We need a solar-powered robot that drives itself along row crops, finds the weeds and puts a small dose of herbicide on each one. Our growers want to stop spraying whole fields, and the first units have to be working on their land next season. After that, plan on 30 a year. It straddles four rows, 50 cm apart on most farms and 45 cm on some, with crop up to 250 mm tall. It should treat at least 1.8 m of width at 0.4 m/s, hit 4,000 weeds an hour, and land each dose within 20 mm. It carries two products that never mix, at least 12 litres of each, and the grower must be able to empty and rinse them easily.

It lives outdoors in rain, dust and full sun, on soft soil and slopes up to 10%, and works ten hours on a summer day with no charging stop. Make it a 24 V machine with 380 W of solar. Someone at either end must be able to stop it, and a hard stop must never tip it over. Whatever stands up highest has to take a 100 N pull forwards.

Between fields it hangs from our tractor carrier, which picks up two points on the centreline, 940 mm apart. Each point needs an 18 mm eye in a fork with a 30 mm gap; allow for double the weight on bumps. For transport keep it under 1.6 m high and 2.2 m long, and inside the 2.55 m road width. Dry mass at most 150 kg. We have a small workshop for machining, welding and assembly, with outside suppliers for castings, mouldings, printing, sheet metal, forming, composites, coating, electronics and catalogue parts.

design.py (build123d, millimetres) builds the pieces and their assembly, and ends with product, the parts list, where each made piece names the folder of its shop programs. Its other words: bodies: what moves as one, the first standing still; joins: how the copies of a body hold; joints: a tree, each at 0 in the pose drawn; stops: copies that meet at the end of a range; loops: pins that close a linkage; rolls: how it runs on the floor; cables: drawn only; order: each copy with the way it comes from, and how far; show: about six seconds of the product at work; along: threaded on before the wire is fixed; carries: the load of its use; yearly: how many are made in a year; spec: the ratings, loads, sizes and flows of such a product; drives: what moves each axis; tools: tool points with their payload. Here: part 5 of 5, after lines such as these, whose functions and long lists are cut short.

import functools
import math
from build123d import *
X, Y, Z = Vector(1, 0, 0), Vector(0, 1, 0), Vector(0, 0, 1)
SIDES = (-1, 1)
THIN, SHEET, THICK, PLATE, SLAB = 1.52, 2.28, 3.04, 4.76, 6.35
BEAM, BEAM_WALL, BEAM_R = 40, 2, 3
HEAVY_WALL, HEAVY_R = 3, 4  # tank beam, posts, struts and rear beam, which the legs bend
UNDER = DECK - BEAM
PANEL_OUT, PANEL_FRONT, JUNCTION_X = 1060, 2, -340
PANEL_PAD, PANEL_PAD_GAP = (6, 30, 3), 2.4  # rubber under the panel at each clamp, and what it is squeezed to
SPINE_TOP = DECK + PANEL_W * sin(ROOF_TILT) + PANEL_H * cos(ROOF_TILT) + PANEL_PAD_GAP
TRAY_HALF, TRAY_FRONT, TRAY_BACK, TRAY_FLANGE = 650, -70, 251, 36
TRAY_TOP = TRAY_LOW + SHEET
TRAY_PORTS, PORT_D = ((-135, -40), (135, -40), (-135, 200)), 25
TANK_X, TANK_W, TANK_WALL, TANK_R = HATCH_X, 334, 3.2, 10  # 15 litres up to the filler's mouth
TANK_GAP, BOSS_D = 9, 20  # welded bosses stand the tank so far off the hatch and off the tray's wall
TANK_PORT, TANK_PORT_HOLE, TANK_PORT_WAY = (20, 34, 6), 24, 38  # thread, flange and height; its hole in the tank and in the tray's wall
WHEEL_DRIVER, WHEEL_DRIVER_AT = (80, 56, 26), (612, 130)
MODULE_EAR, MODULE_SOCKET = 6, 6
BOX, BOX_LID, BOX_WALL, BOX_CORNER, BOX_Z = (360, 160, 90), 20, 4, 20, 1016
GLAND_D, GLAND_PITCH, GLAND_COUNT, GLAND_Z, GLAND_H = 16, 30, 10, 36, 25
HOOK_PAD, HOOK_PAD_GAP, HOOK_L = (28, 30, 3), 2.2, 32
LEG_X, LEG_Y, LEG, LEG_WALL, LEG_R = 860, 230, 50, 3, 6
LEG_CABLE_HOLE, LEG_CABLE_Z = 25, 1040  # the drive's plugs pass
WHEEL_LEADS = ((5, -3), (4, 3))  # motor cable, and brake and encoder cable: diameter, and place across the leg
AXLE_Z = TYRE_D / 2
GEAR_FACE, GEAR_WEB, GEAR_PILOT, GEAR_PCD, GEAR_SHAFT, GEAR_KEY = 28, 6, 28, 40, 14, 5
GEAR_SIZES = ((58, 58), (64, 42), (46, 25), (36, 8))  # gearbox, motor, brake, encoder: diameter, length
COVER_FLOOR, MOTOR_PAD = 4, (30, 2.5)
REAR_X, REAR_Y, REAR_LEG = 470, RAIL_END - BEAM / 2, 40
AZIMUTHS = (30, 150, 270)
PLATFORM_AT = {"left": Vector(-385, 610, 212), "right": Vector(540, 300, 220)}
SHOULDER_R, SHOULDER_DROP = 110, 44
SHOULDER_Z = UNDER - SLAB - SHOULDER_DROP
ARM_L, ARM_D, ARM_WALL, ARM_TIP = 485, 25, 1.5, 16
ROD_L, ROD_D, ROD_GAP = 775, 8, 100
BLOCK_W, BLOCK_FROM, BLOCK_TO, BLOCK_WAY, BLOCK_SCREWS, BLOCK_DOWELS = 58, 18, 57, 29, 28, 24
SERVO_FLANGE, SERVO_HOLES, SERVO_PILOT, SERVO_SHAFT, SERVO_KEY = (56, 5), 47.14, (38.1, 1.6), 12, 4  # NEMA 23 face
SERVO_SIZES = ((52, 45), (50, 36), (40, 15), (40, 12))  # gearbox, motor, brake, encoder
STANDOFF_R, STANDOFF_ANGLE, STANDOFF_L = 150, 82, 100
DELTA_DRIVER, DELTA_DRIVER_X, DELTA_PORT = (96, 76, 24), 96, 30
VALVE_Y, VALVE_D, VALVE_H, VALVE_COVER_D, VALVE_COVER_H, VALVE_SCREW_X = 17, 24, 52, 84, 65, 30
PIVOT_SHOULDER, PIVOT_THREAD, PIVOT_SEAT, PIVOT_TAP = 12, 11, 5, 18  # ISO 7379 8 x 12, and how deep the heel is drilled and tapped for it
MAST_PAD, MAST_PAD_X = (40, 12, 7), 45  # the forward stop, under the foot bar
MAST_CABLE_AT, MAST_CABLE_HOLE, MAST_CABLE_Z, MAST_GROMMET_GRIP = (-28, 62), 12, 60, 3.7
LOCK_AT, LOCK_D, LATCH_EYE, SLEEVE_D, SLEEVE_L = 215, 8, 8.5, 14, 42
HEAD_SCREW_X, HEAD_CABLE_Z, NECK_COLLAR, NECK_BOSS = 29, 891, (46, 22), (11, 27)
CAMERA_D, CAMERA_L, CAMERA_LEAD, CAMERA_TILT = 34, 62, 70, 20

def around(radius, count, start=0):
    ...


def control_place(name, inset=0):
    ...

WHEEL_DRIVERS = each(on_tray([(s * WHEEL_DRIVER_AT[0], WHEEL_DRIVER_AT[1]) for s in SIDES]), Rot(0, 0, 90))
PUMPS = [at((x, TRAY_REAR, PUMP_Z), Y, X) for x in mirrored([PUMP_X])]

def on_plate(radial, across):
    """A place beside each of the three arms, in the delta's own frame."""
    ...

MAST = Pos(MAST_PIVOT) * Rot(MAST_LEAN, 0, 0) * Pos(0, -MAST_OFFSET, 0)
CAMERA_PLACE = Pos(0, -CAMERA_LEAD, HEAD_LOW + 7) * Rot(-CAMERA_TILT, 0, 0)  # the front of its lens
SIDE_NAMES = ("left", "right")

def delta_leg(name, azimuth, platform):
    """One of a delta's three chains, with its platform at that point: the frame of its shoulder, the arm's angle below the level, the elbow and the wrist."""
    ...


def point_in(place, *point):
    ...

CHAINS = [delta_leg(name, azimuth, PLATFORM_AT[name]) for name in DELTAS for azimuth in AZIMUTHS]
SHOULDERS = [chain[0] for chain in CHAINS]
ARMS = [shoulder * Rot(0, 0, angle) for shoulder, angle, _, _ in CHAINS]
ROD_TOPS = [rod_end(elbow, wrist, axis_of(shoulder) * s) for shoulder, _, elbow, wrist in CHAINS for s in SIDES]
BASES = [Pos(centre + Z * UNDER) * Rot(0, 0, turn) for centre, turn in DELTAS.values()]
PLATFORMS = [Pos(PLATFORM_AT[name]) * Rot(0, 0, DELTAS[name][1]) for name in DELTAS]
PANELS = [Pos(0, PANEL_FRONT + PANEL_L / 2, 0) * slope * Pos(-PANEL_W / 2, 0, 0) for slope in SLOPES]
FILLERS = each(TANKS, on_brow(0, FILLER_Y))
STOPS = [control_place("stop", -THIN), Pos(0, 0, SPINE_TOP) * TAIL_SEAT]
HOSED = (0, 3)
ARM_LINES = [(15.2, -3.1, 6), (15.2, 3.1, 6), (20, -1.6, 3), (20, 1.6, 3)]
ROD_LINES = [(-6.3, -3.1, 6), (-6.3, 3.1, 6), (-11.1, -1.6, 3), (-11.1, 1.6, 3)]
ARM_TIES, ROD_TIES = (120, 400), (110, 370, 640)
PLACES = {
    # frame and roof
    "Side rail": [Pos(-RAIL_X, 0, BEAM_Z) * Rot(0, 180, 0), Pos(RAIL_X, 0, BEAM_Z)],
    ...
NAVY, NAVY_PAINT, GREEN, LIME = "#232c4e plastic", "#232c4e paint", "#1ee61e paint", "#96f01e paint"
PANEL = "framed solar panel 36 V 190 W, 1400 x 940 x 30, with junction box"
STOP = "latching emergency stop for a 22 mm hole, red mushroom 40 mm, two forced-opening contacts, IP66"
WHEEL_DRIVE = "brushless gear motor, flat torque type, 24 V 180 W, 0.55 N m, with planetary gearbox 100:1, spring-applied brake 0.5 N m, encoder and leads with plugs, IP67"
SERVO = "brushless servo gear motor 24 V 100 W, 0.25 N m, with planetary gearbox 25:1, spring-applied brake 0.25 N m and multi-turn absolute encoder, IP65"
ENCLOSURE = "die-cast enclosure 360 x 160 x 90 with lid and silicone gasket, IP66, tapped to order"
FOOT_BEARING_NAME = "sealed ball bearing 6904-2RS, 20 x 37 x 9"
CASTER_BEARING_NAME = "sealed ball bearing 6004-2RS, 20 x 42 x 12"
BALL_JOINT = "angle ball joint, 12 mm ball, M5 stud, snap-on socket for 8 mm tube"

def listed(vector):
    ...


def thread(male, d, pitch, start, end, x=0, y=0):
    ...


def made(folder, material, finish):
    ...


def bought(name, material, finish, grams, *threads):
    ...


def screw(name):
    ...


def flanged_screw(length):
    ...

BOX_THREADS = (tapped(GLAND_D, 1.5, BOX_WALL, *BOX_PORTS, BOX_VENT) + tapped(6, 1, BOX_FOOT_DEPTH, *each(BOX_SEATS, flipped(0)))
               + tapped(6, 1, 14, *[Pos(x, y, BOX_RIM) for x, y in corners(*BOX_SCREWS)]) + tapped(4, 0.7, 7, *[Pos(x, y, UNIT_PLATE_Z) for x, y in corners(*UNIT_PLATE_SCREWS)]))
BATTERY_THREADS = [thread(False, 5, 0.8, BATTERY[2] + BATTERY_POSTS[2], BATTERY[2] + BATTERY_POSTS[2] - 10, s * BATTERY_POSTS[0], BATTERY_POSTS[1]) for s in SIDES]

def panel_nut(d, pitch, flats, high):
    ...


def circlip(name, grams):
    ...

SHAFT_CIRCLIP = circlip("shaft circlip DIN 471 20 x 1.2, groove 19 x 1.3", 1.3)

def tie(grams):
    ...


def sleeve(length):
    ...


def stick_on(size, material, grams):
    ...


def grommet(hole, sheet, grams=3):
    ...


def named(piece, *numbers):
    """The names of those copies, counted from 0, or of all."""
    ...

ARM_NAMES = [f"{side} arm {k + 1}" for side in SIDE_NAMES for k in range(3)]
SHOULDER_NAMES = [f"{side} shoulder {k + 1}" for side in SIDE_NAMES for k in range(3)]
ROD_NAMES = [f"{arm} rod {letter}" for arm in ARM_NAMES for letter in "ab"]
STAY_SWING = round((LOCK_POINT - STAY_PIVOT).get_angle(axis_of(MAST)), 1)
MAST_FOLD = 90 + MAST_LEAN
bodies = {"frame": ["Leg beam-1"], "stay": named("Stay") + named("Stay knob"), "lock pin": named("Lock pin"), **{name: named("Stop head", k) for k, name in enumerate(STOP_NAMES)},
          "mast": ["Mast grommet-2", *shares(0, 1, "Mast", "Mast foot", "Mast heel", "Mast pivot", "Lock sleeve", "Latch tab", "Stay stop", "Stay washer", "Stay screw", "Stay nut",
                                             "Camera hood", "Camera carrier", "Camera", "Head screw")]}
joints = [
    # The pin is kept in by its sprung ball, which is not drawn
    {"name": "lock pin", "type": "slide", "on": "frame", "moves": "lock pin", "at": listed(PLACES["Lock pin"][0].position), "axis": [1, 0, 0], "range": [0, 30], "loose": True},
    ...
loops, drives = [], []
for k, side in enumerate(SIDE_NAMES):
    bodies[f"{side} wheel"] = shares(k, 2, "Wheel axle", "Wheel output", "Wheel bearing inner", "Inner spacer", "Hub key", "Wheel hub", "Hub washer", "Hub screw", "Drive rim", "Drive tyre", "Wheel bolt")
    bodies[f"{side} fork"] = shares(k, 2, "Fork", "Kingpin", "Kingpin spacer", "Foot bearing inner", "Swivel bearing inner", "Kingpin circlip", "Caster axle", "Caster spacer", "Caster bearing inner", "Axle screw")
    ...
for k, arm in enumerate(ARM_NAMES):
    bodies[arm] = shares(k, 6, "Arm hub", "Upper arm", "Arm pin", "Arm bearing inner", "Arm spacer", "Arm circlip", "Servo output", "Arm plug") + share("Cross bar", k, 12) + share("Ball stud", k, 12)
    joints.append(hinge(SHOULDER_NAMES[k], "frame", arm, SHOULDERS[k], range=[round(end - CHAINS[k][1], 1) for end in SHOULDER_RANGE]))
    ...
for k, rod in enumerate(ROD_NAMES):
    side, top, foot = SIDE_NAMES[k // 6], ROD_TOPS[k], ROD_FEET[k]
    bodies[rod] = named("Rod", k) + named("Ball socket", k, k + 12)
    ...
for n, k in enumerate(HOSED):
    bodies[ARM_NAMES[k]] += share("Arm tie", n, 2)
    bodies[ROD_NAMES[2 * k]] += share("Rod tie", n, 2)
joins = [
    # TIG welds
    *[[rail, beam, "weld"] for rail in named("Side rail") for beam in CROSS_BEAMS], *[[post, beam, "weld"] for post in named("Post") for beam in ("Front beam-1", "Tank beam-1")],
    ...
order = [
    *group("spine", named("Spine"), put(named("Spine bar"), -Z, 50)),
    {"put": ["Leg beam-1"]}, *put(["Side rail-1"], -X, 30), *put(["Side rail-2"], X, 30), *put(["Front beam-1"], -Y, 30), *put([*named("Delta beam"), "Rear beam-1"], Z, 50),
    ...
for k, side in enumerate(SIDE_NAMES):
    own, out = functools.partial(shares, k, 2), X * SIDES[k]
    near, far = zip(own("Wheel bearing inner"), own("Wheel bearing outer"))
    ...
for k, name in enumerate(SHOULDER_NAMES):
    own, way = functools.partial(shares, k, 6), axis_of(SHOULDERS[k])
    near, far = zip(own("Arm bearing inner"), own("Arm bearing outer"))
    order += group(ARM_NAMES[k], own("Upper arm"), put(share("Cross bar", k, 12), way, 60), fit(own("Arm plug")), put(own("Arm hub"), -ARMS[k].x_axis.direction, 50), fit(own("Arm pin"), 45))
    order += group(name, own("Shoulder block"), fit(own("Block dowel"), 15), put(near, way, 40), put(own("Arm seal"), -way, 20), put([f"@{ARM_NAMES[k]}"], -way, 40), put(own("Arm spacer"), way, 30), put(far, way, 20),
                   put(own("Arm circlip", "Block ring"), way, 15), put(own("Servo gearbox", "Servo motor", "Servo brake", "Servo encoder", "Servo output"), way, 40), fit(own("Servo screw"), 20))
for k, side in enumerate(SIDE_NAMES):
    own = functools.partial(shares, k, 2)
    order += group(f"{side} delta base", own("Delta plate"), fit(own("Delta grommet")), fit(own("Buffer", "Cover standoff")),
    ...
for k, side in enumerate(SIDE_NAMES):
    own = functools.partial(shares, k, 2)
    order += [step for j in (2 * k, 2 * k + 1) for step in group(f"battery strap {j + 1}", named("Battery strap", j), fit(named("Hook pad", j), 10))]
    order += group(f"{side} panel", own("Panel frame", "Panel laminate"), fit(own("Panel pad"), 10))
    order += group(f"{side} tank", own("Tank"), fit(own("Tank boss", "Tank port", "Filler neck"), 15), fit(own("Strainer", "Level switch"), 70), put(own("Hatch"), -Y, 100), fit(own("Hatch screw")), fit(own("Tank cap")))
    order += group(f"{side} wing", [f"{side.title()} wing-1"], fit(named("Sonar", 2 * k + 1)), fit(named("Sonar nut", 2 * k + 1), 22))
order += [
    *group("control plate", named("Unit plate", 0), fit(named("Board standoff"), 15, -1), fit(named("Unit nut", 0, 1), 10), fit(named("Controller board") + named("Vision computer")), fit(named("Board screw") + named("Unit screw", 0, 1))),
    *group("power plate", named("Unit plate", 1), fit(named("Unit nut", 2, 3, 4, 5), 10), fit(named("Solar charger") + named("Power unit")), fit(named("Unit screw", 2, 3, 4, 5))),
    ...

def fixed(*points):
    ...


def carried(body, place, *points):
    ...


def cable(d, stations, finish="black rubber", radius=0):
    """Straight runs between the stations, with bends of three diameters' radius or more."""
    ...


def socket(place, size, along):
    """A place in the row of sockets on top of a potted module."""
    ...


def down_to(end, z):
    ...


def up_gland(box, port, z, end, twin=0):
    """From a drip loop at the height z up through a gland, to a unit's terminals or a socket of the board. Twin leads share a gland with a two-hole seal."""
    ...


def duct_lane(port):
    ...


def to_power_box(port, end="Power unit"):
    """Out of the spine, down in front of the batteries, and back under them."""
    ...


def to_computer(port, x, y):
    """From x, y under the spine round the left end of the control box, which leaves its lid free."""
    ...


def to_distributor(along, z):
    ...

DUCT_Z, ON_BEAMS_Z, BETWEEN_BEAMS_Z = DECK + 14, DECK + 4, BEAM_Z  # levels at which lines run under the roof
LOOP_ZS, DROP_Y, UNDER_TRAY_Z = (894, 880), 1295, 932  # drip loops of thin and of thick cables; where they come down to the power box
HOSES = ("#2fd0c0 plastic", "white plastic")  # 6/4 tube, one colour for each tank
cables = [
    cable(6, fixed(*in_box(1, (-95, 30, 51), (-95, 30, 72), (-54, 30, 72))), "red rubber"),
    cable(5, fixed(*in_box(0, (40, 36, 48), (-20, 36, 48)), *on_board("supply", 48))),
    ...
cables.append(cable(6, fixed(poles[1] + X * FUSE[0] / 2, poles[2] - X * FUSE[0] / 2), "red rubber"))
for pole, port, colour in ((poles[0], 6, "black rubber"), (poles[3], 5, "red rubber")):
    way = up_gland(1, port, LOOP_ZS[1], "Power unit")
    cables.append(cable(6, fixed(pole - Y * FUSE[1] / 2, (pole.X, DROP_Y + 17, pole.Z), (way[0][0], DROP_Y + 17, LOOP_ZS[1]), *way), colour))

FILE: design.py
for k, s in enumerate(SIDES):
    # nose
    lamp, port = PLACES["Lamp"][k], TRAY_PORTS[k]
    cables.append(cable(3, fixed(lamp.position, point_in(lamp, 0, 0, -22), *to_distributor(40 * s, 1030))))
    inner, outer = (point_in(sonar, 0, 0, -22) for sonar in PLACES["Sonar"][2 * k : 2 * k + 2])
    cables.append(cable(3, fixed(inner, inner + Y * 30, *to_distributor(50 * s, inner.Z))))
    cables.append(cable(3, fixed(outer, outer + Y * 30, (s * (TRAY_HALF + 20), port[1], 990), (s * (TRAY_HALF + 20), port[1], UNDER_TRAY_Z), (*port, UNDER_TRAY_Z), (*port, 1000), *to_distributor(60 * s, 1000))))
    # tank and pump
    motor, way = point_in(PUMPS[k], -30 * s, 14, 24), up_gland(0, 3 - 3 * k, LOOP_ZS[0], f"pump {2 - k}")
    cables.append(cable(5, fixed(motor, (motor.X, motor.Y, LOOP_ZS[0]), (way[0][0] + 36 * s, motor.Y, LOOP_ZS[0]), *way)))
    switch, way = point_in(PLACES["Level switch"][k], 0, 0, 30), up_gland(0, 4, LOOP_ZS[0], f"level {2 - k}", -s)
    cables.append(cable(3, fixed(switch, (switch.X, 318, switch.Z), (switch.X, 318, LOOP_ZS[0]), (way[0][0], 318, LOOP_ZS[0]), *way)))
    inlet, outlet = point_in(PUMPS[k], 45 * s, 0, 24), point_in(PLACES["Strainer"][k], 0, 0, 20)
    cables.append(cable(6, fixed(outlet, (outlet.X, 330, outlet.Z), (inlet.X + 55 * s, 330, inlet.Z), inlet + X * 55 * s, inlet), HOSES[k]))
    # a weighted pick-up tube reaches the tank's floor; what it leaves is poured out
    stem, floor = point_in(PLACES["Strainer"][k], 0, 0, -45), TRAY_TOP + TANK_WALL + 3.5
    cables.append(cable(6, fixed(stem, stem - Y * 15, (stem.X, stem.Y - 50, floor), (stem.X, stem.Y - 65, floor)), "white rubber"))
    # panel
    box, lane = point_in(PANELS[k], JUNCTION_X, -20 * s, 6), duct_lane(1 - k)
    cables.append(cable(7, fixed(box, (box.X, box.Y, BETWEEN_BEAMS_Z - 6), (lane, box.Y, BETWEEN_BEAMS_Z - 6), (lane, box.Y + 80, DUCT_Z), *to_power_box(1 - k, "Solar charger"))))
    # wheel drive
    port, plug = (9, 3)[k], socket(WHEEL_DRIVERS[k], WHEEL_DRIVER, -25)
    cables.append(cable(8, fixed(*to_power_box(port)[::-1], (duct_lane(port), 185, DUCT_Z), (duct_lane(port), plug.Y, BETWEEN_BEAMS_Z), *down_to(plug, BETWEEN_BEAMS_Z))))
    for j, (d, dy) in enumerate(WHEEL_LEADS):
        y, lie, plug = LEG_Y + dy, AXLE_Z + math.sqrt((GEAR_SIZES[1][0] / 2) ** 2 - dy**2), socket(WHEEL_DRIVERS[k], WHEEL_DRIVER, 5 + 20 * j)
        slack = [(s * x, y, LEG_CABLE_Z - sag) for x, sag in ((790, 0), (745, 90), (700, 90), (665, 0))]  # for the widest track
        cables.append(cable(d, fixed((s * (LEG_X + GEAR_FACE - GEAR_SIZES[0][1]), y, lie), (s * (LEG_X - 2), y, lie), (s * LEG_X, y, AXLE_Z + 150), (s * LEG_X, y, LEG_CABLE_Z), *slack, *down_to(plug, LEG_CABLE_Z))))
    # delta
    base, top, port = BASES[k], DELTA_DRIVER[2] + MODULE_SOCKET, (8, 4)[k]
    plug = point_in(base, DELTA_DRIVER_X - DELTA_DRIVER[0] / 2, 0, 13)
    cables.append(cable(9, fixed(plug, (duct_lane(port), plug.Y, plug.Z), (duct_lane(port), plug.Y + 62, DUCT_Z), *to_power_box(port))))
    for j, hole in enumerate(((0, 67), (-72, -41), (72, -52))):
        motor, bend = (on_plate(SHOULDER_R - off, BLOCK_TO + SERVO_FLANGE[1] + SERVO_SIZES[0][1] + SERVO_SIZES[1][1] / 2)[j] for off in (SERVO_SIZES[1][0] / 2, 50))
        z, x = SHOULDER_Z - UNDER, DELTA_DRIVER_X - 36 + 12 * j
        cables.append(cable(5, carried("frame", base, (x, 0, top), (x, 0, 52), (*hole, 52), (*hole, z), (*bend, z), (*motor, z))))
    # two hoses, one from each pump, and two valve leads: through the base, along an arm and a rod, into the valves; shoulder, elbow and wrist each have slack for the whole reach
    arm, rod, platform = ARM_NAMES[HOSED[k]], ROD_NAMES[2 * HOSED[k]], f"{SIDE_NAMES[k]} platform"
    centre = base.position
    for j, ((ay, az, d), (ry, rz, _)) in enumerate(zip(ARM_LINES, ROD_LINES)):
        x, y = centre.X + (-4.5, 4.5, -9, 9)[j], centre.Y
        if j < 2:
            pump, crossing = point_in(PUMPS[j], 8 * s, 0, 40), 400 + 20 * j
            start = fixed(pump, (pump.X, 350, pump.Z), (pump.X, crossing, BETWEEN_BEAMS_Z - 14), (x, crossing, BETWEEN_BEAMS_Z - 14))
            port = (0, SIDES[j] * VALVE_Y)
            end = [(*port, 205), (*port, PLATE / 2 + VALVE_H + 6)]
        else:
            side, lane = SIDES[j - 2], 314 + 5 * j
            way, up = up_gland(0, 2 - k, LOOP_ZS[0], f"valve {j + 1 - 2 * k}", side), s * (BOX[0] / 2 + 16)
            start = fixed(*way[::-1], (way[0][0], lane, LOOP_ZS[0]), (up, lane, LOOP_ZS[0]), (up, lane, UNDER - 8), (x, lane, UNDER - 8))
            end = [(17, 1.6 * side, 175), (17, 1.6 * side, 48), (9, 9 * side, 36)]
        under = [point_in(SHOULDERS[HOSED[k]], out, 40 + 5 * (j > 1), az - aside) for out, aside in ((-SHOULDER_R, 52), (-62, 52), (-45, 0))]
        cables.append(cable(d, start + fixed((x, 560, ON_BEAMS_Z), (x, y, ON_BEAMS_Z), (x, y, under[0].Z), *under)
                            + carried(arm, ARMS[HOSED[k]], (75, ay + 6, az), (ARM_TIES[0] - 10, ay, az), (ARM_L - 5, ay, az))
                            + carried(rod, ROD_TOPS[2 * HOSED[k]], (5, ry - 8, rz), (55, ry - 8, rz), (ROD_TIES[0] - 15, ry, rz), (ROD_TIES[-1] + 20, ry, rz)) + carried(platform, PLATFORMS[k], *end), HOSES[j] if j < 2 else "black rubber", 25))
bend = point_in(STOPS[0], 0, -45, -40)
cables.append(cable(5, fixed(point_in(STOPS[0], 0, -9.85, -40), bend, (bend.X, bend.Y, 1010), *to_distributor(-25, 1010))))
for name, deep, plug in (("key", 30, 20), ("start", 20, 5), ("reset", 20, 30)):
    place = control_place(name, -THIN)
    cables.append(cable(3, fixed(point_in(place, 0, 0, -deep), point_in(place, 0, 0, -deep - 16), *to_distributor(plug, 1030))))
behind = LOCK_D + 3
cables.append(cable(5, carried("mast", MAST * CAMERA_PLACE, (0, CAMERA_D / 2, CAMERA_L - 8))
                    + carried("mast", MAST, (0, -12, HEAD_CABLE_Z), (0, 5, HEAD_CABLE_Z - 14), (0, 5, LOCK_AT + 90), (0, behind, LOCK_AT + 40), (0, behind, LOCK_AT - 40), (6, 0, MAST_CABLE_Z + 50), (6, 0, MAST_CABLE_Z), (-45, 0, MAST_CABLE_Z))
                    + fixed((*MAST_CABLE_AT, SPINE_TOP + 45), (*MAST_CABLE_AT, DUCT_Z), (MAST_CABLE_AT[0], 275, DUCT_Z), *to_computer(7, MAST_CABLE_AT[0], 345))))
# An elastic cord, knotted round both rods of a pair, draws them onto their balls; it is drawn from rod to rod
cables += [cable(3, [(ROD_NAMES[k + j], point_in(ROD_TOPS[k + j], ROD_L - 190, 0, -ROD_D / 2)) for j in (0, 1)], "white rubber") for k in range(0, len(ROD_NAMES), 2)]


WEEDS = [((-720, 640, 260), (260, 480, 260)), ((-800, 1000, 170), (220, 850, 170)), ((-480, 880, 330), (520, 700, 340)),
         ((-230, 1050, 170), (800, 900, 170)), ((-520, 760, 320), (700, 520, 300)), (PLATFORM_AT["left"], PLATFORM_AT["right"])]


def reach_for(side, point):
    first = 3 * SIDE_NAMES.index(side)
    return {SHOULDER_NAMES[first + k]: round(delta_leg(side, azimuth, Vector(point))[1] - CHAINS[first + k][1], 1) for k, azimuth in enumerate(AZIMUTHS)}


# From each tank's filler to its outlet, and through a valve to its nozzle: 0.39 l/min at 2 bar, 0.3 ml in 50 ms.
flows = [{"of": "water", "bar": 0, "in": listed(filler.position), "out": listed(point_in(outlet, 0, 0, 6)), "bore": 3} for filler, outlet in zip(FILLERS, PLACES["Strainer"])]
flows += [{"of": "water", "bar": 2, "in": listed(point_in(valve, 0, 0, VALVE_H + 15)), "out": listed(point_in(valve, 0, 0, -25)), "bore": 0.8} for valve in PLACES["Spray valve"][:1]]

product = {
    "name": "Solar-powered field weeding robot",
    "yearly": 30,
    "pieces": {
        "Side rail": made("side_rail", "aluminium 6061-T6", "black paint"),
        "Front beam": made("front_beam", "aluminium 6061-T6", "black paint"),
        "Leg beam": made("leg_beam", "aluminium 6061-T6", "black paint"),
        "Delta beam": made("delta_beam", "aluminium 6061-T6", "black paint"),
        "Rear beam": made("rear_beam", "aluminium 6061-T6", "black paint"),
        "Tank beam": made("tank_beam", "aluminium 6061-T6", "black paint"),
        "Post": made("post", "aluminium 6061-T6", "black paint"),
        "Strut": made("strut", "aluminium 6061-T6", "black paint"),
        "Toe bar": made("toe_bar", "aluminium 6061-T6", "black paint"),
        "Ledge": made("ledge", "aluminium 6061-T6", "black paint"),
        "Spine": made("spine", "aluminium 5052-H32", "black paint"),
        "Spine bar": made("spine_bar", "aluminium 6061-T6", "black paint"),
        "Cheek": made("cheek", "HDPE", "black plastic"),
        "Panel tab": made("panel_tab", "aluminium 5052-H32", "aluminium"),
        "Lifting lug": made("lifting_lug", "aluminium 6061-T6", "black paint"),
        "Nose centre": made("nose_centre", "ASA", NAVY),
        "Left wing": made("left_wing", "ASA", NAVY),
        "Right wing": made("right_wing", "ASA", NAVY),
        "Hatch": made("hatch", "PA12", NAVY_PAINT),
        "Control plate": made("control_plate", "aluminium 5052-H32", "aluminium"),
        "Tray": made("tray", "aluminium 5052-H32", "black paint"),
        "Tank": made("tank", "HDPE", "white plastic"),
        "Tank guide": made("tank_guide", "aluminium 6063-T6", "aluminium"),
        "Hanger": made("hanger", "aluminium 5052-H32", "black paint"),
        "Unit plate": made("unit_plate", "aluminium 5052-H32", "aluminium"),
        "Battery strap": made("battery_strap", "aluminium 5052-H32", "aluminium"),
        "Controller board": made("controller_board", "FR4", "green plastic"),
        "Front leg": made("front_leg", "aluminium 6061-T6", "black paint"),
        "Left bracket": made("left_bracket", "structural steel S355", GREEN),
        "Right bracket": made("right_bracket", "structural steel S355", GREEN),
        "Drive housing": made("drive_housing", "aluminium 6061-T6", "black paint"),
        "Motor cover": made("motor_cover", "aluminium 6061-T6", "black paint"),
        "Wheel axle": made("wheel_axle", "steel C45", "zinc steel"),
        "Inner spacer": made("inner_spacer", "steel C45", "bright steel"),
        "Outer spacer": made("outer_spacer", "aluminium 6061-T6", "aluminium"),
        "Wheel hub": made("wheel_hub", "aluminium 6061-T6", "aluminium"),
        "Rear leg": made("rear_leg", "aluminium 6061-T6", "black paint"),
        "Rear bracket": made("rear_bracket", "aluminium 5052-H32", GREEN),
        "Rear gusset": made("rear_gusset", "aluminium 5052-H32", GREEN),
        "Swivel housing": made("swivel_housing", "aluminium 6061-T6", "black aluminium"),
        "Kingpin": made("kingpin", "structural steel S355", "black paint"),
        "Kingpin spacer": made("kingpin_spacer", "aluminium 6061-T6", "aluminium"),
        "Fork": made("fork", "mild steel S235", "black paint"),
        "Caster axle": made("caster_axle", "stainless steel 303", "stainless steel"),
        "Caster spacer": made("caster_spacer", "aluminium 6061-T6", "aluminium"),
        "Delta plate": made("delta_plate", "aluminium 6061-T6", "aluminium"),
        "Shoulder block": made("shoulder_block", "aluminium 6061-T6", "aluminium"),
        "Block ring": made("block_ring", "aluminium 6061-T6", "aluminium"),
        "Arm hub": made("arm_hub", "aluminium 7075-T6", "aluminium"),
        "Arm spacer": made("arm_spacer", "steel C45", "bright steel"),
        "Upper arm": made("upper_arm", "aluminium 6061-T6", "aluminium"),
        "Cross bar": made("cross_bar", "aluminium 6061-T6", "aluminium"),
        "Platform": made("platform", "aluminium 6061-T6", "aluminium"),
        "Valve cover": made("valve_cover", "PA12", "black plastic"),
        "Delta cover": made("delta_cover", "ASA", "black plastic"),
        "Mast": made("mast", "aluminium 6061-T6", "black paint"),
        "Mast foot": made("mast_foot", "aluminium 6061-T6", "black paint"),
        "Mast heel": made("mast_heel", "aluminium 6061-T6", "black paint"),
        "Latch tab": made("latch_tab", "aluminium 6061-T6", "black paint"),
        "Mast bracket": made("mast_bracket", "aluminium 5052-H32", "black paint"),
        "Lock sleeve": made("lock_sleeve", "aluminium 6061-T6", "black paint"),
        "Stay": made("stay", "aluminium 6061-T6", "aluminium"),
        "Stay foot": made("stay_foot", "aluminium 5052-H32", "black paint"),
        "Camera hood": made("camera_hood", "PA12", LIME),
        "Camera carrier": made("camera_carrier", "PA12", "black plastic"),
        "Tube plug": bought("tube end plug for tube 40 x 40 x 1-2.5", "polyethylene", "black plastic", 9),
        "Cheek screw": screw("ISO7380 M5x16"),
        "Flush nut": bought("short countersunk rivet nut M5 for walls of 1.5 to 3.5, as set", "zinc steel", "zinc steel", 1.6, thread(False, 5, 0.8, -4.5, -11)),
        "Cable clip": bought("self-adhesive cable clip, saddle 23 x 7", "PA6", "black plastic", 1.1),
        "Panel pad": stick_on(PANEL_PAD, "rubber EPDM", 0.6),
        "Spine nut": {"bought": "CLINCH M5"},
        "Rivet nut": bought("short rivet nut M6 with a plain shank, as set in a 2 mm wall", "zinc steel", "zinc steel", 4.3, thread(False, 6, 1, -4.5, -11)),
        "End clamp": bought("solar module end clamp for 30 mm frames", "aluminium 6063-T6", "aluminium", 17),
        "Clamp screw": screw("ISO4762 M6x16"),
        "Panel frame": bought(PANEL, "aluminium 6063-T6", "#14161f paint", 2000),
        "Panel laminate": bought(PANEL, "glass", "#2b3550 plastic", 11000),
        "Spine screw": screw("ISO7380 M5x8"),
        "Lug screw": screw("ISO10642 M6x30"),
        "Antenna": bought("RTK GNSS smart antenna with receiver, compass and tilt sensor, CAN, M12 stud, IP67, 24 V 2 W", "ASA", "white plastic", 160, thread(True, 12, 1, 0, -14)),
        "Antenna nut": panel_nut(12, 1, 17, 4),
        "Nose screw": flanged_screw(16),
        "Chin screw": flanged_screw(10),
        "Chin nut": {"bought": "CLINCH M5"},
        "Hatch screw": screw("ISO7380 M5x10"),
        "Stop body": bought(STOP, "PA6", "#e8dfa8 plastic", 14, thread(True, 22, 1.5, -13, -0.5)),
        "Stop head": bought(STOP, "PA6", "red plastic", 14),
        "Stop contacts": bought(STOP, "PA6", "grey plastic", 28),
        "Stop nut": panel_nut(22, 1.5, 26, 6),
        "Key switch": bought("key switch 19 mm, IP65, 24 V 2 A", "zinc", "black plastic", 40, thread(True, 19, 1, -16, -0.5)),
        "Key switch nut": panel_nut(19, 1, 22, 3),
        "Push button": bought("push button 12 mm, momentary, IP67, 24 V 1 A", "PA6", "black plastic", 7, thread(True, 12, 0.75, -13, -0.5)),
        "Button nut": panel_nut(12, 0.75, 14, 2.5),
        "Sonar": bought("ultrasonic obstacle sensor M18, short, 24 V 0.5 W", "ABS", "black plastic", 15, thread(True, 18, 1, -20, -0.5)),
        "Sonar nut": panel_nut(18, 1, 24, 4),
        "Lamp": bought("LED marker lamp, self-adhesive, 24 V 0.5 W", "PC", "white plastic", 10),
        "Filler neck": bought("spin-weld filler neck DIN 50, 80 long", "HDPE", "black plastic", 49, thread(True, 50, 4, 8, 26)),
        "Tank cap": bought("vented tank cap DIN 50", "PP", "#161a26 plastic", 45, thread(False, 50, 4, 10, 26)),
        "Tank boss": bought("spin-weld boss with a moulded-in stainless M5 thread", "HDPE", "white plastic", 4, thread(False, 5, 0.8, TANK_GAP, 0.7)),
        "Tank port": bought("spin-weld tank fitting M20 x 1.5", "HDPE", "white plastic", 3.4, thread(False, TANK_PORT[0], 1.5, TANK_PORT[2], -TANK_WALL)),
        "Tank knob": bought("star knob 25 with stainless stud M5 x 10", "PA6", "black plastic", 8, thread(True, 5, 0.8, 0, -10)),
        "Tray screw": flanged_screw(16),
        "Tray nut": {"bought": "CLINCH M4"},
        "Guide screw": screw("ISO7380 M4x6"),
        "Hanger screw": flanged_screw(16),
        "Hook pad": stick_on(HOOK_PAD, "foam", 0.25),
        "Strainer": bought("tank outlet M20 x 1.5 with FKM seal, 80 mesh strainer and self-closing coupling for 6 mm tube", "PP", "blue plastic", 18, thread(True, TANK_PORT[0], 1.5, 0, -9)),
        "Level switch": bought("level switch M20 x 1.5 with FKM seal and M12 plug, reed contact, IP67, 24 V", "PP", "black plastic", 22, thread(True, TANK_PORT[0], 1.5, 0, -9)),
        "Battery": bought("LiFePO4 battery 12.8 V 20 Ah, 40 A, IP65, with protection board and thermistor", "ABS", "dark grey plastic", 2700, *BATTERY_THREADS),
        "Battery terminal": bought("battery terminal M5 with insulating cap", "PA6", "black plastic", 12, thread(True, 5, 0.8, 0, -8)),
        "Battery fuse": bought("battery terminal M5 with fuse 40 A 58 V and insulating cap", "PA6", "red plastic", 20, thread(True, 5, 0.8, 0, -8)),
        "Battery pad": bought("self-adhesive rubber pad 20 x 4", "rubber EPDM", "black rubber", 1.5),
        "Strap screw": screw("ISO7380 M4x8"),
        "Strap nut": {"bought": "CLINCH M4"},
        "Pump": bought("diaphragm pump 24 V 8 W, 0.5 l/min, IP65, with 2 bar bypass regulator and twin outlet", "PP", "black plastic", 190),
        "Pump screw": screw("ISO7380 M4x8"),
        "Tray grommet": grommet(PORT_D, SHEET),
        "Box": bought(ENCLOSURE, "aluminium A380", "dark grey paint", 1480, *BOX_THREADS),
        "Box lid": bought(ENCLOSURE, "aluminium A380", "dark grey paint", 670),
        "Box gasket": bought(ENCLOSURE, "silicone", "grey rubber", 4),
        "Box screw": screw("ISO7380 M6x12"),
        "Lid screw": screw("ISO7380 M6x30"),
        "Plate screw": screw("ISO7380 M4x8"),
        "Gland": {"bought": "GLAND M16", "finish": "black plastic"},
        "Box vent": bought("pressure-equalising membrane vent M16 x 1.5, IP67", "PA6", "black plastic", 5, thread(True, GLAND_D, 1.5, 0, -8)),
        "Aerial": bought("stub aerial for LTE and WLAN, M16 x 1.5, IP67", "ASA", "black plastic", 30, thread(True, GLAND_D, 1.5, 0, -8)),
        "Unit nut": {"bought": "CLINCH M4"},
        "Unit screw": screw("ISO7380 M4x6"),
        "Board standoff": {"bought": "STANDOFF M3x8"},
        "Board screw": screw("ISO4762 M3x6"),
        "Vision computer": bought("passively cooled vision computer with WLAN, LTE modem, CAN and a 12 V camera port, 24 V 25 W", "aluminium 6063-T6", "black paint", 600),
        "Wheel driver": bought("brushless servo driver 24 V 10 A, 25 A peak, CAN, with safe stop and brake output, potted, IP67", "aluminium 6063-T6", "blue paint", 190),
        "Distributor": bought("sensor distributor with twelve M8 sockets, potted, IP67, 24 V", "PBT-GF30", "yellow plastic", 220),
        "Solar charger": bought("MPPT solar charger 75 V in, 24 V 15 A out, with isolator", "aluminium 6063-T6", "blue paint", 500),
        "Power unit": bought("fuse block with two-channel delayed safety relay and contactor, 24 V 60 A", "PA6", "yellow plastic", 750),
        "Module screw": screw("ISO7380 M4x6"),
        "Probe": bought("crop height sensor on a sprung stalk with a hollow M6 stud, 24 V 0.5 W", "PA6", "dark grey plastic", 30, thread(True, 6, 1, 0, 10)),
        "Probe nut": {"bought": "CLINCH M6"},
        "Tray pad": bought("nylon spacer washer 5.5 x 18 x 4", "PA6", "black plastic", 1.1),
        "Leg grommet": grommet(LEG_CABLE_HOLE, LEG_WALL),
        "Leg sleeve": sleeve(LEG - LEG_WALL),
        "Beam sleeve": sleeve(LEG - BEAM_WALL),
        "Rear sleeve": sleeve(REAR_LEG - BEAM_WALL),
        "Rear beam sleeve": sleeve(BEAM - HEAVY_WALL),
        "Front bolt": screw("ISO4762 M8x65"),
        "Toe bolt": screw("ISO4762 M8x20"),
        "Rear bolt": screw("ISO4762 M8x60"),
        "Bracket nut": screw("ISO7040 M8"),
        "Wheel gearbox": bought(WHEEL_DRIVE, "steel", "steel", 1050, *[thread(False, 5, 0.8, 0, -10, x, y) for x, y in around(GEAR_PCD / 2, 4, 45)]),
        "Wheel output": bought(WHEEL_DRIVE, "steel C45", "steel", 55),
        "Wheel motor": bought(WHEEL_DRIVE, "steel", "black paint", 620),
        "Wheel brake": bought(WHEEL_DRIVE, "steel", "zinc steel", 240),
        "Wheel encoder": bought(WHEEL_DRIVE, "PA6", "black plastic", 20),
        "Gearbox screw": screw("ISO4762 M5x8"),
        "Motor pad": stick_on(MOTOR_PAD, "silicone", 2),
        "Wheel bearing inner": {"bought": "BEARING 6205"},
        "Wheel bearing outer": {"bought": "BEARING 6205"},
        "Housing circlip": circlip("bore circlip DIN 472 52 x 2, groove 55 x 2.15", 8.8),
        "Wheel seal": bought("rotary shaft seal 35 x 52 x 7, type A, nbr", "rubber", "black rubber", 16),
        "O-ring": {"bought": "O-ring 72 x 2, NBR", "material": "rubber NBR", "finish": "black rubber", "grams": 1},
        "Hub key": bought("parallel key DIN6885 A 8 x 7 x 25, steel C45", "steel C45", "bright steel", 10),
        "Hub washer": bought("shaft end washer 8.4 x 36 x 3", "stainless steel 304", "stainless steel", 22),
        "Hub screw": screw("ISO4762 M8x20"),
        "Drive rim": bought("steel rim 3.00-8, four holes on 100", "mild steel S235", "#b9bdd0 paint", 1700),
        "Drive tyre": bought("pneumatic tyre 4.00-8, lug tread, with inner tube", "rubber NR", "#38363c rubber", 3300),
        "Wheel bolt": screw("ISO4017 M10x16"),
        "Swivel screw": screw("ISO7380 M6x8"),
        "Swivel bearing inner": {"bought": "BEARING 6804"},
        "Swivel bearing outer": {"bought": "BEARING 6804"},
        "Foot bearing inner": bought(FOOT_BEARING_NAME, "bearing steel 100Cr6", "steel", 11),
        "Foot bearing outer": bought(FOOT_BEARING_NAME, "bearing steel 100Cr6", "steel", 26),
        "Kingpin circlip": SHAFT_CIRCLIP,
        "Caster rim": bought("wheel rim 3.00-6 with seats for 6004 bearings", "PP", "#dcdcdc plastic", 620),
        "Caster tyre": bought("pneumatic tyre 4.00-6, block tread, with inner tube", "rubber NR", "#8f8a88 rubber", 1700),
        "Caster bearing inner": bought(CASTER_BEARING_NAME, "bearing steel 100Cr6", "steel", 22),
        "Caster bearing outer": bought(CASTER_BEARING_NAME, "bearing steel 100Cr6", "steel", 47),
        "Axle screw": screw("ISO4762 M8x20"),
        "Delta screw": screw("ISO4762 M6x8"),
        "Delta driver": bought("three-axis brushless servo driver 24 V, 3 x 6 A, 15 A peak, CAN, with brake outputs, potted, IP67", "aluminium 6063-T6", "blue paint", 260),
        "Delta grommet": grommet(DELTA_PORT, SLAB),
        "Block screw": screw("ISO10642 M6x16"),
        "Block dowel": screw("ISO2338 5x12"),
        "Arm pin": screw("ISO2338 6x40"),
        "Buffer": bought("rubber stop buffer 16 x 25 with M4 stud", "rubber NR", "black rubber", 7, thread(True, 4, 0.7, 0, -6)),
        "Cover standoff": bought("hexagon standoff M5 x 100, male and female", "aluminium 6061-T6", "aluminium", 15, thread(True, 5, 0.8, 0, -6), thread(False, 5, 0.8, STANDOFF_L, STANDOFF_L - 12)),
        "Cover screw": screw("ISO7380 M5x10"),
        "Arm bearing inner": {"bought": "BEARING 6804"},
        "Arm bearing outer": {"bought": "BEARING 6804"},
        "Arm seal": bought("rotary shaft seal 22 x 35 x 7, type A, nbr", "rubber", "black rubber", 9),
        "Servo gearbox": bought(SERVO, "steel", "steel", 620),
        "Servo motor": bought(SERVO, "steel", "black paint", 330),
        "Servo brake": bought(SERVO, "steel", "zinc steel", 110),
        "Servo encoder": bought(SERVO, "PA6", "black plastic", 25),
        "Servo output": bought(SERVO, "steel C45", "steel", 34),
        "Servo screw": screw("ISO4762 M4x14"),
        "Arm circlip": SHAFT_CIRCLIP,
        "Arm plug": bought("tube end plug for round tube 25 x 1-2", "polyethylene", "black plastic", 2),
        "Ball stud": bought(BALL_JOINT, "stainless steel 303", "stainless steel", 10, thread(True, 5, 0.8, 0, -8)),
        "Ball socket": bought(BALL_JOINT, "PA6", "black plastic", 3),
        "Rod tie": tie(2),
        "Arm tie": tie(3),
        "Rod": bought("pultruded carbon tube 8 x 6, cut to 743", "carbon fibre", "black plastic", 25),
        "Spray valve": bought("solenoid spray valve 24 V 4 W, closed at rest, with 0.8 mm nozzle and push-in port for 6 mm tube", "PPS-GF40", "#bfe6e6 plastic", 55, thread(True, 8, 1.25, 0, -10)),
        "Valve nut": screw("ISO4035 M8"),
        "Valve cover screw": screw("ISO4762 M4x70"),
        "Mast bolt": screw("ISO7380 M6x20"),
        "Stay nut": screw("ISO7040 M8"),
        "Mast bush": bought("flanged plain bush 8 x 10 x 5.5, flange 15, plastic", "PA6", "dark grey plastic", 0.4),
        "Mast grommet": grommet(MAST_CABLE_HOLE, MAST_GROMMET_GRIP, 1),
        "Mast pivot": bought(f"shoulder screw ISO 7379 8 x {PIVOT_SHOULDER}, M6", "stainless steel 304", "stainless steel", 12, thread(True, 6, 1, -PIVOT_SHOULDER, -PIVOT_SHOULDER - PIVOT_THREAD)),
        "Lock pin": bought("detent pin 8 x 20 with ring, stainless", "stainless steel 304", "stainless steel", 17),
        "Stay washer": {"bought": "NYLON M8", "finish": "white plastic"},
        "Stay screw": screw("ISO7380 M8x65"),
        "Stay knob": bought("ball knob 20 with stud M5 x 6", "PA6", "white plastic", 6, thread(True, 5, 0.8, 0, -6)),
        "Stay stop": screw("ISO2338 5x12"),
        "Mast pad": stick_on(MAST_PAD, "rubber EPDM", 4),
        "Camera": bought("megapixel colour camera with C-mount lens, 52 degrees across, in an IP67 tube, 12 V 2 W", "aluminium 6061-T6", "black paint", 130),
        "Head screw": screw("TAPPING 3.5x13"),
    },
    "bodies": bodies,
    "joins": joins,
    "joints": joints,
    "loops": loops,
    "drives": drives,
    "stops": [{"joint": "mast fold", "at": MAST_FOLD, "between": ["Mast-1", "Lifting lug-1"]}, {"joint": "mast fold", "at": 0, "between": ["Mast foot-1", "Mast pad-1"]},
              {"joint": "stay", "at": STAY_SWING, "between": ["Stay-1", "Stay stop-1"]}],
    "tools": [{"on": f"Platform-{k + 1}", "at": listed(PLATFORM_AT[side] - Z * 24), "payload_kg": 0.1} for k, side in enumerate(SIDE_NAMES)],
    "rolls": {"along": [0, -1, 0], "wheels": [[f"{side} {wheel}", f"{tyre}-{k + 1}"] for k, side in enumerate(SIDE_NAMES) for wheel, tyre in (("wheel", "Drive tyre"), ("caster wheel", "Caster tyre"))]},
    "cables": cables,
    "order": order,
    "carries": [{"on": named("Tank"), "newtons": 300}],
    # Full, it weighs 165 kg, 335 behind the drive axle and 909 high: it would tip at 0.37 g, and the brakes give 0.30 g.
    # The front lug then takes 1200 N, and twice that on a bump.
    "spec": {"grams": 130000, "size": [2200, None, None], "volts": 24, "watts": 380, "flows": flows,
             "loads": [{"on": "Lifting lug-1", "newtons": 2400, "way": [0, 0, 1]}, {"on": "Camera hood-1", "newtons": 100, "way": [0, -1, 0]}]},
    "show": [{"move": {"roll": 400 * (k + 1), **reach_for("left", left), **reach_for("right", right)}, "seconds": 1, "steady": True} for k, (left, right) in enumerate(WEEDS)],
}
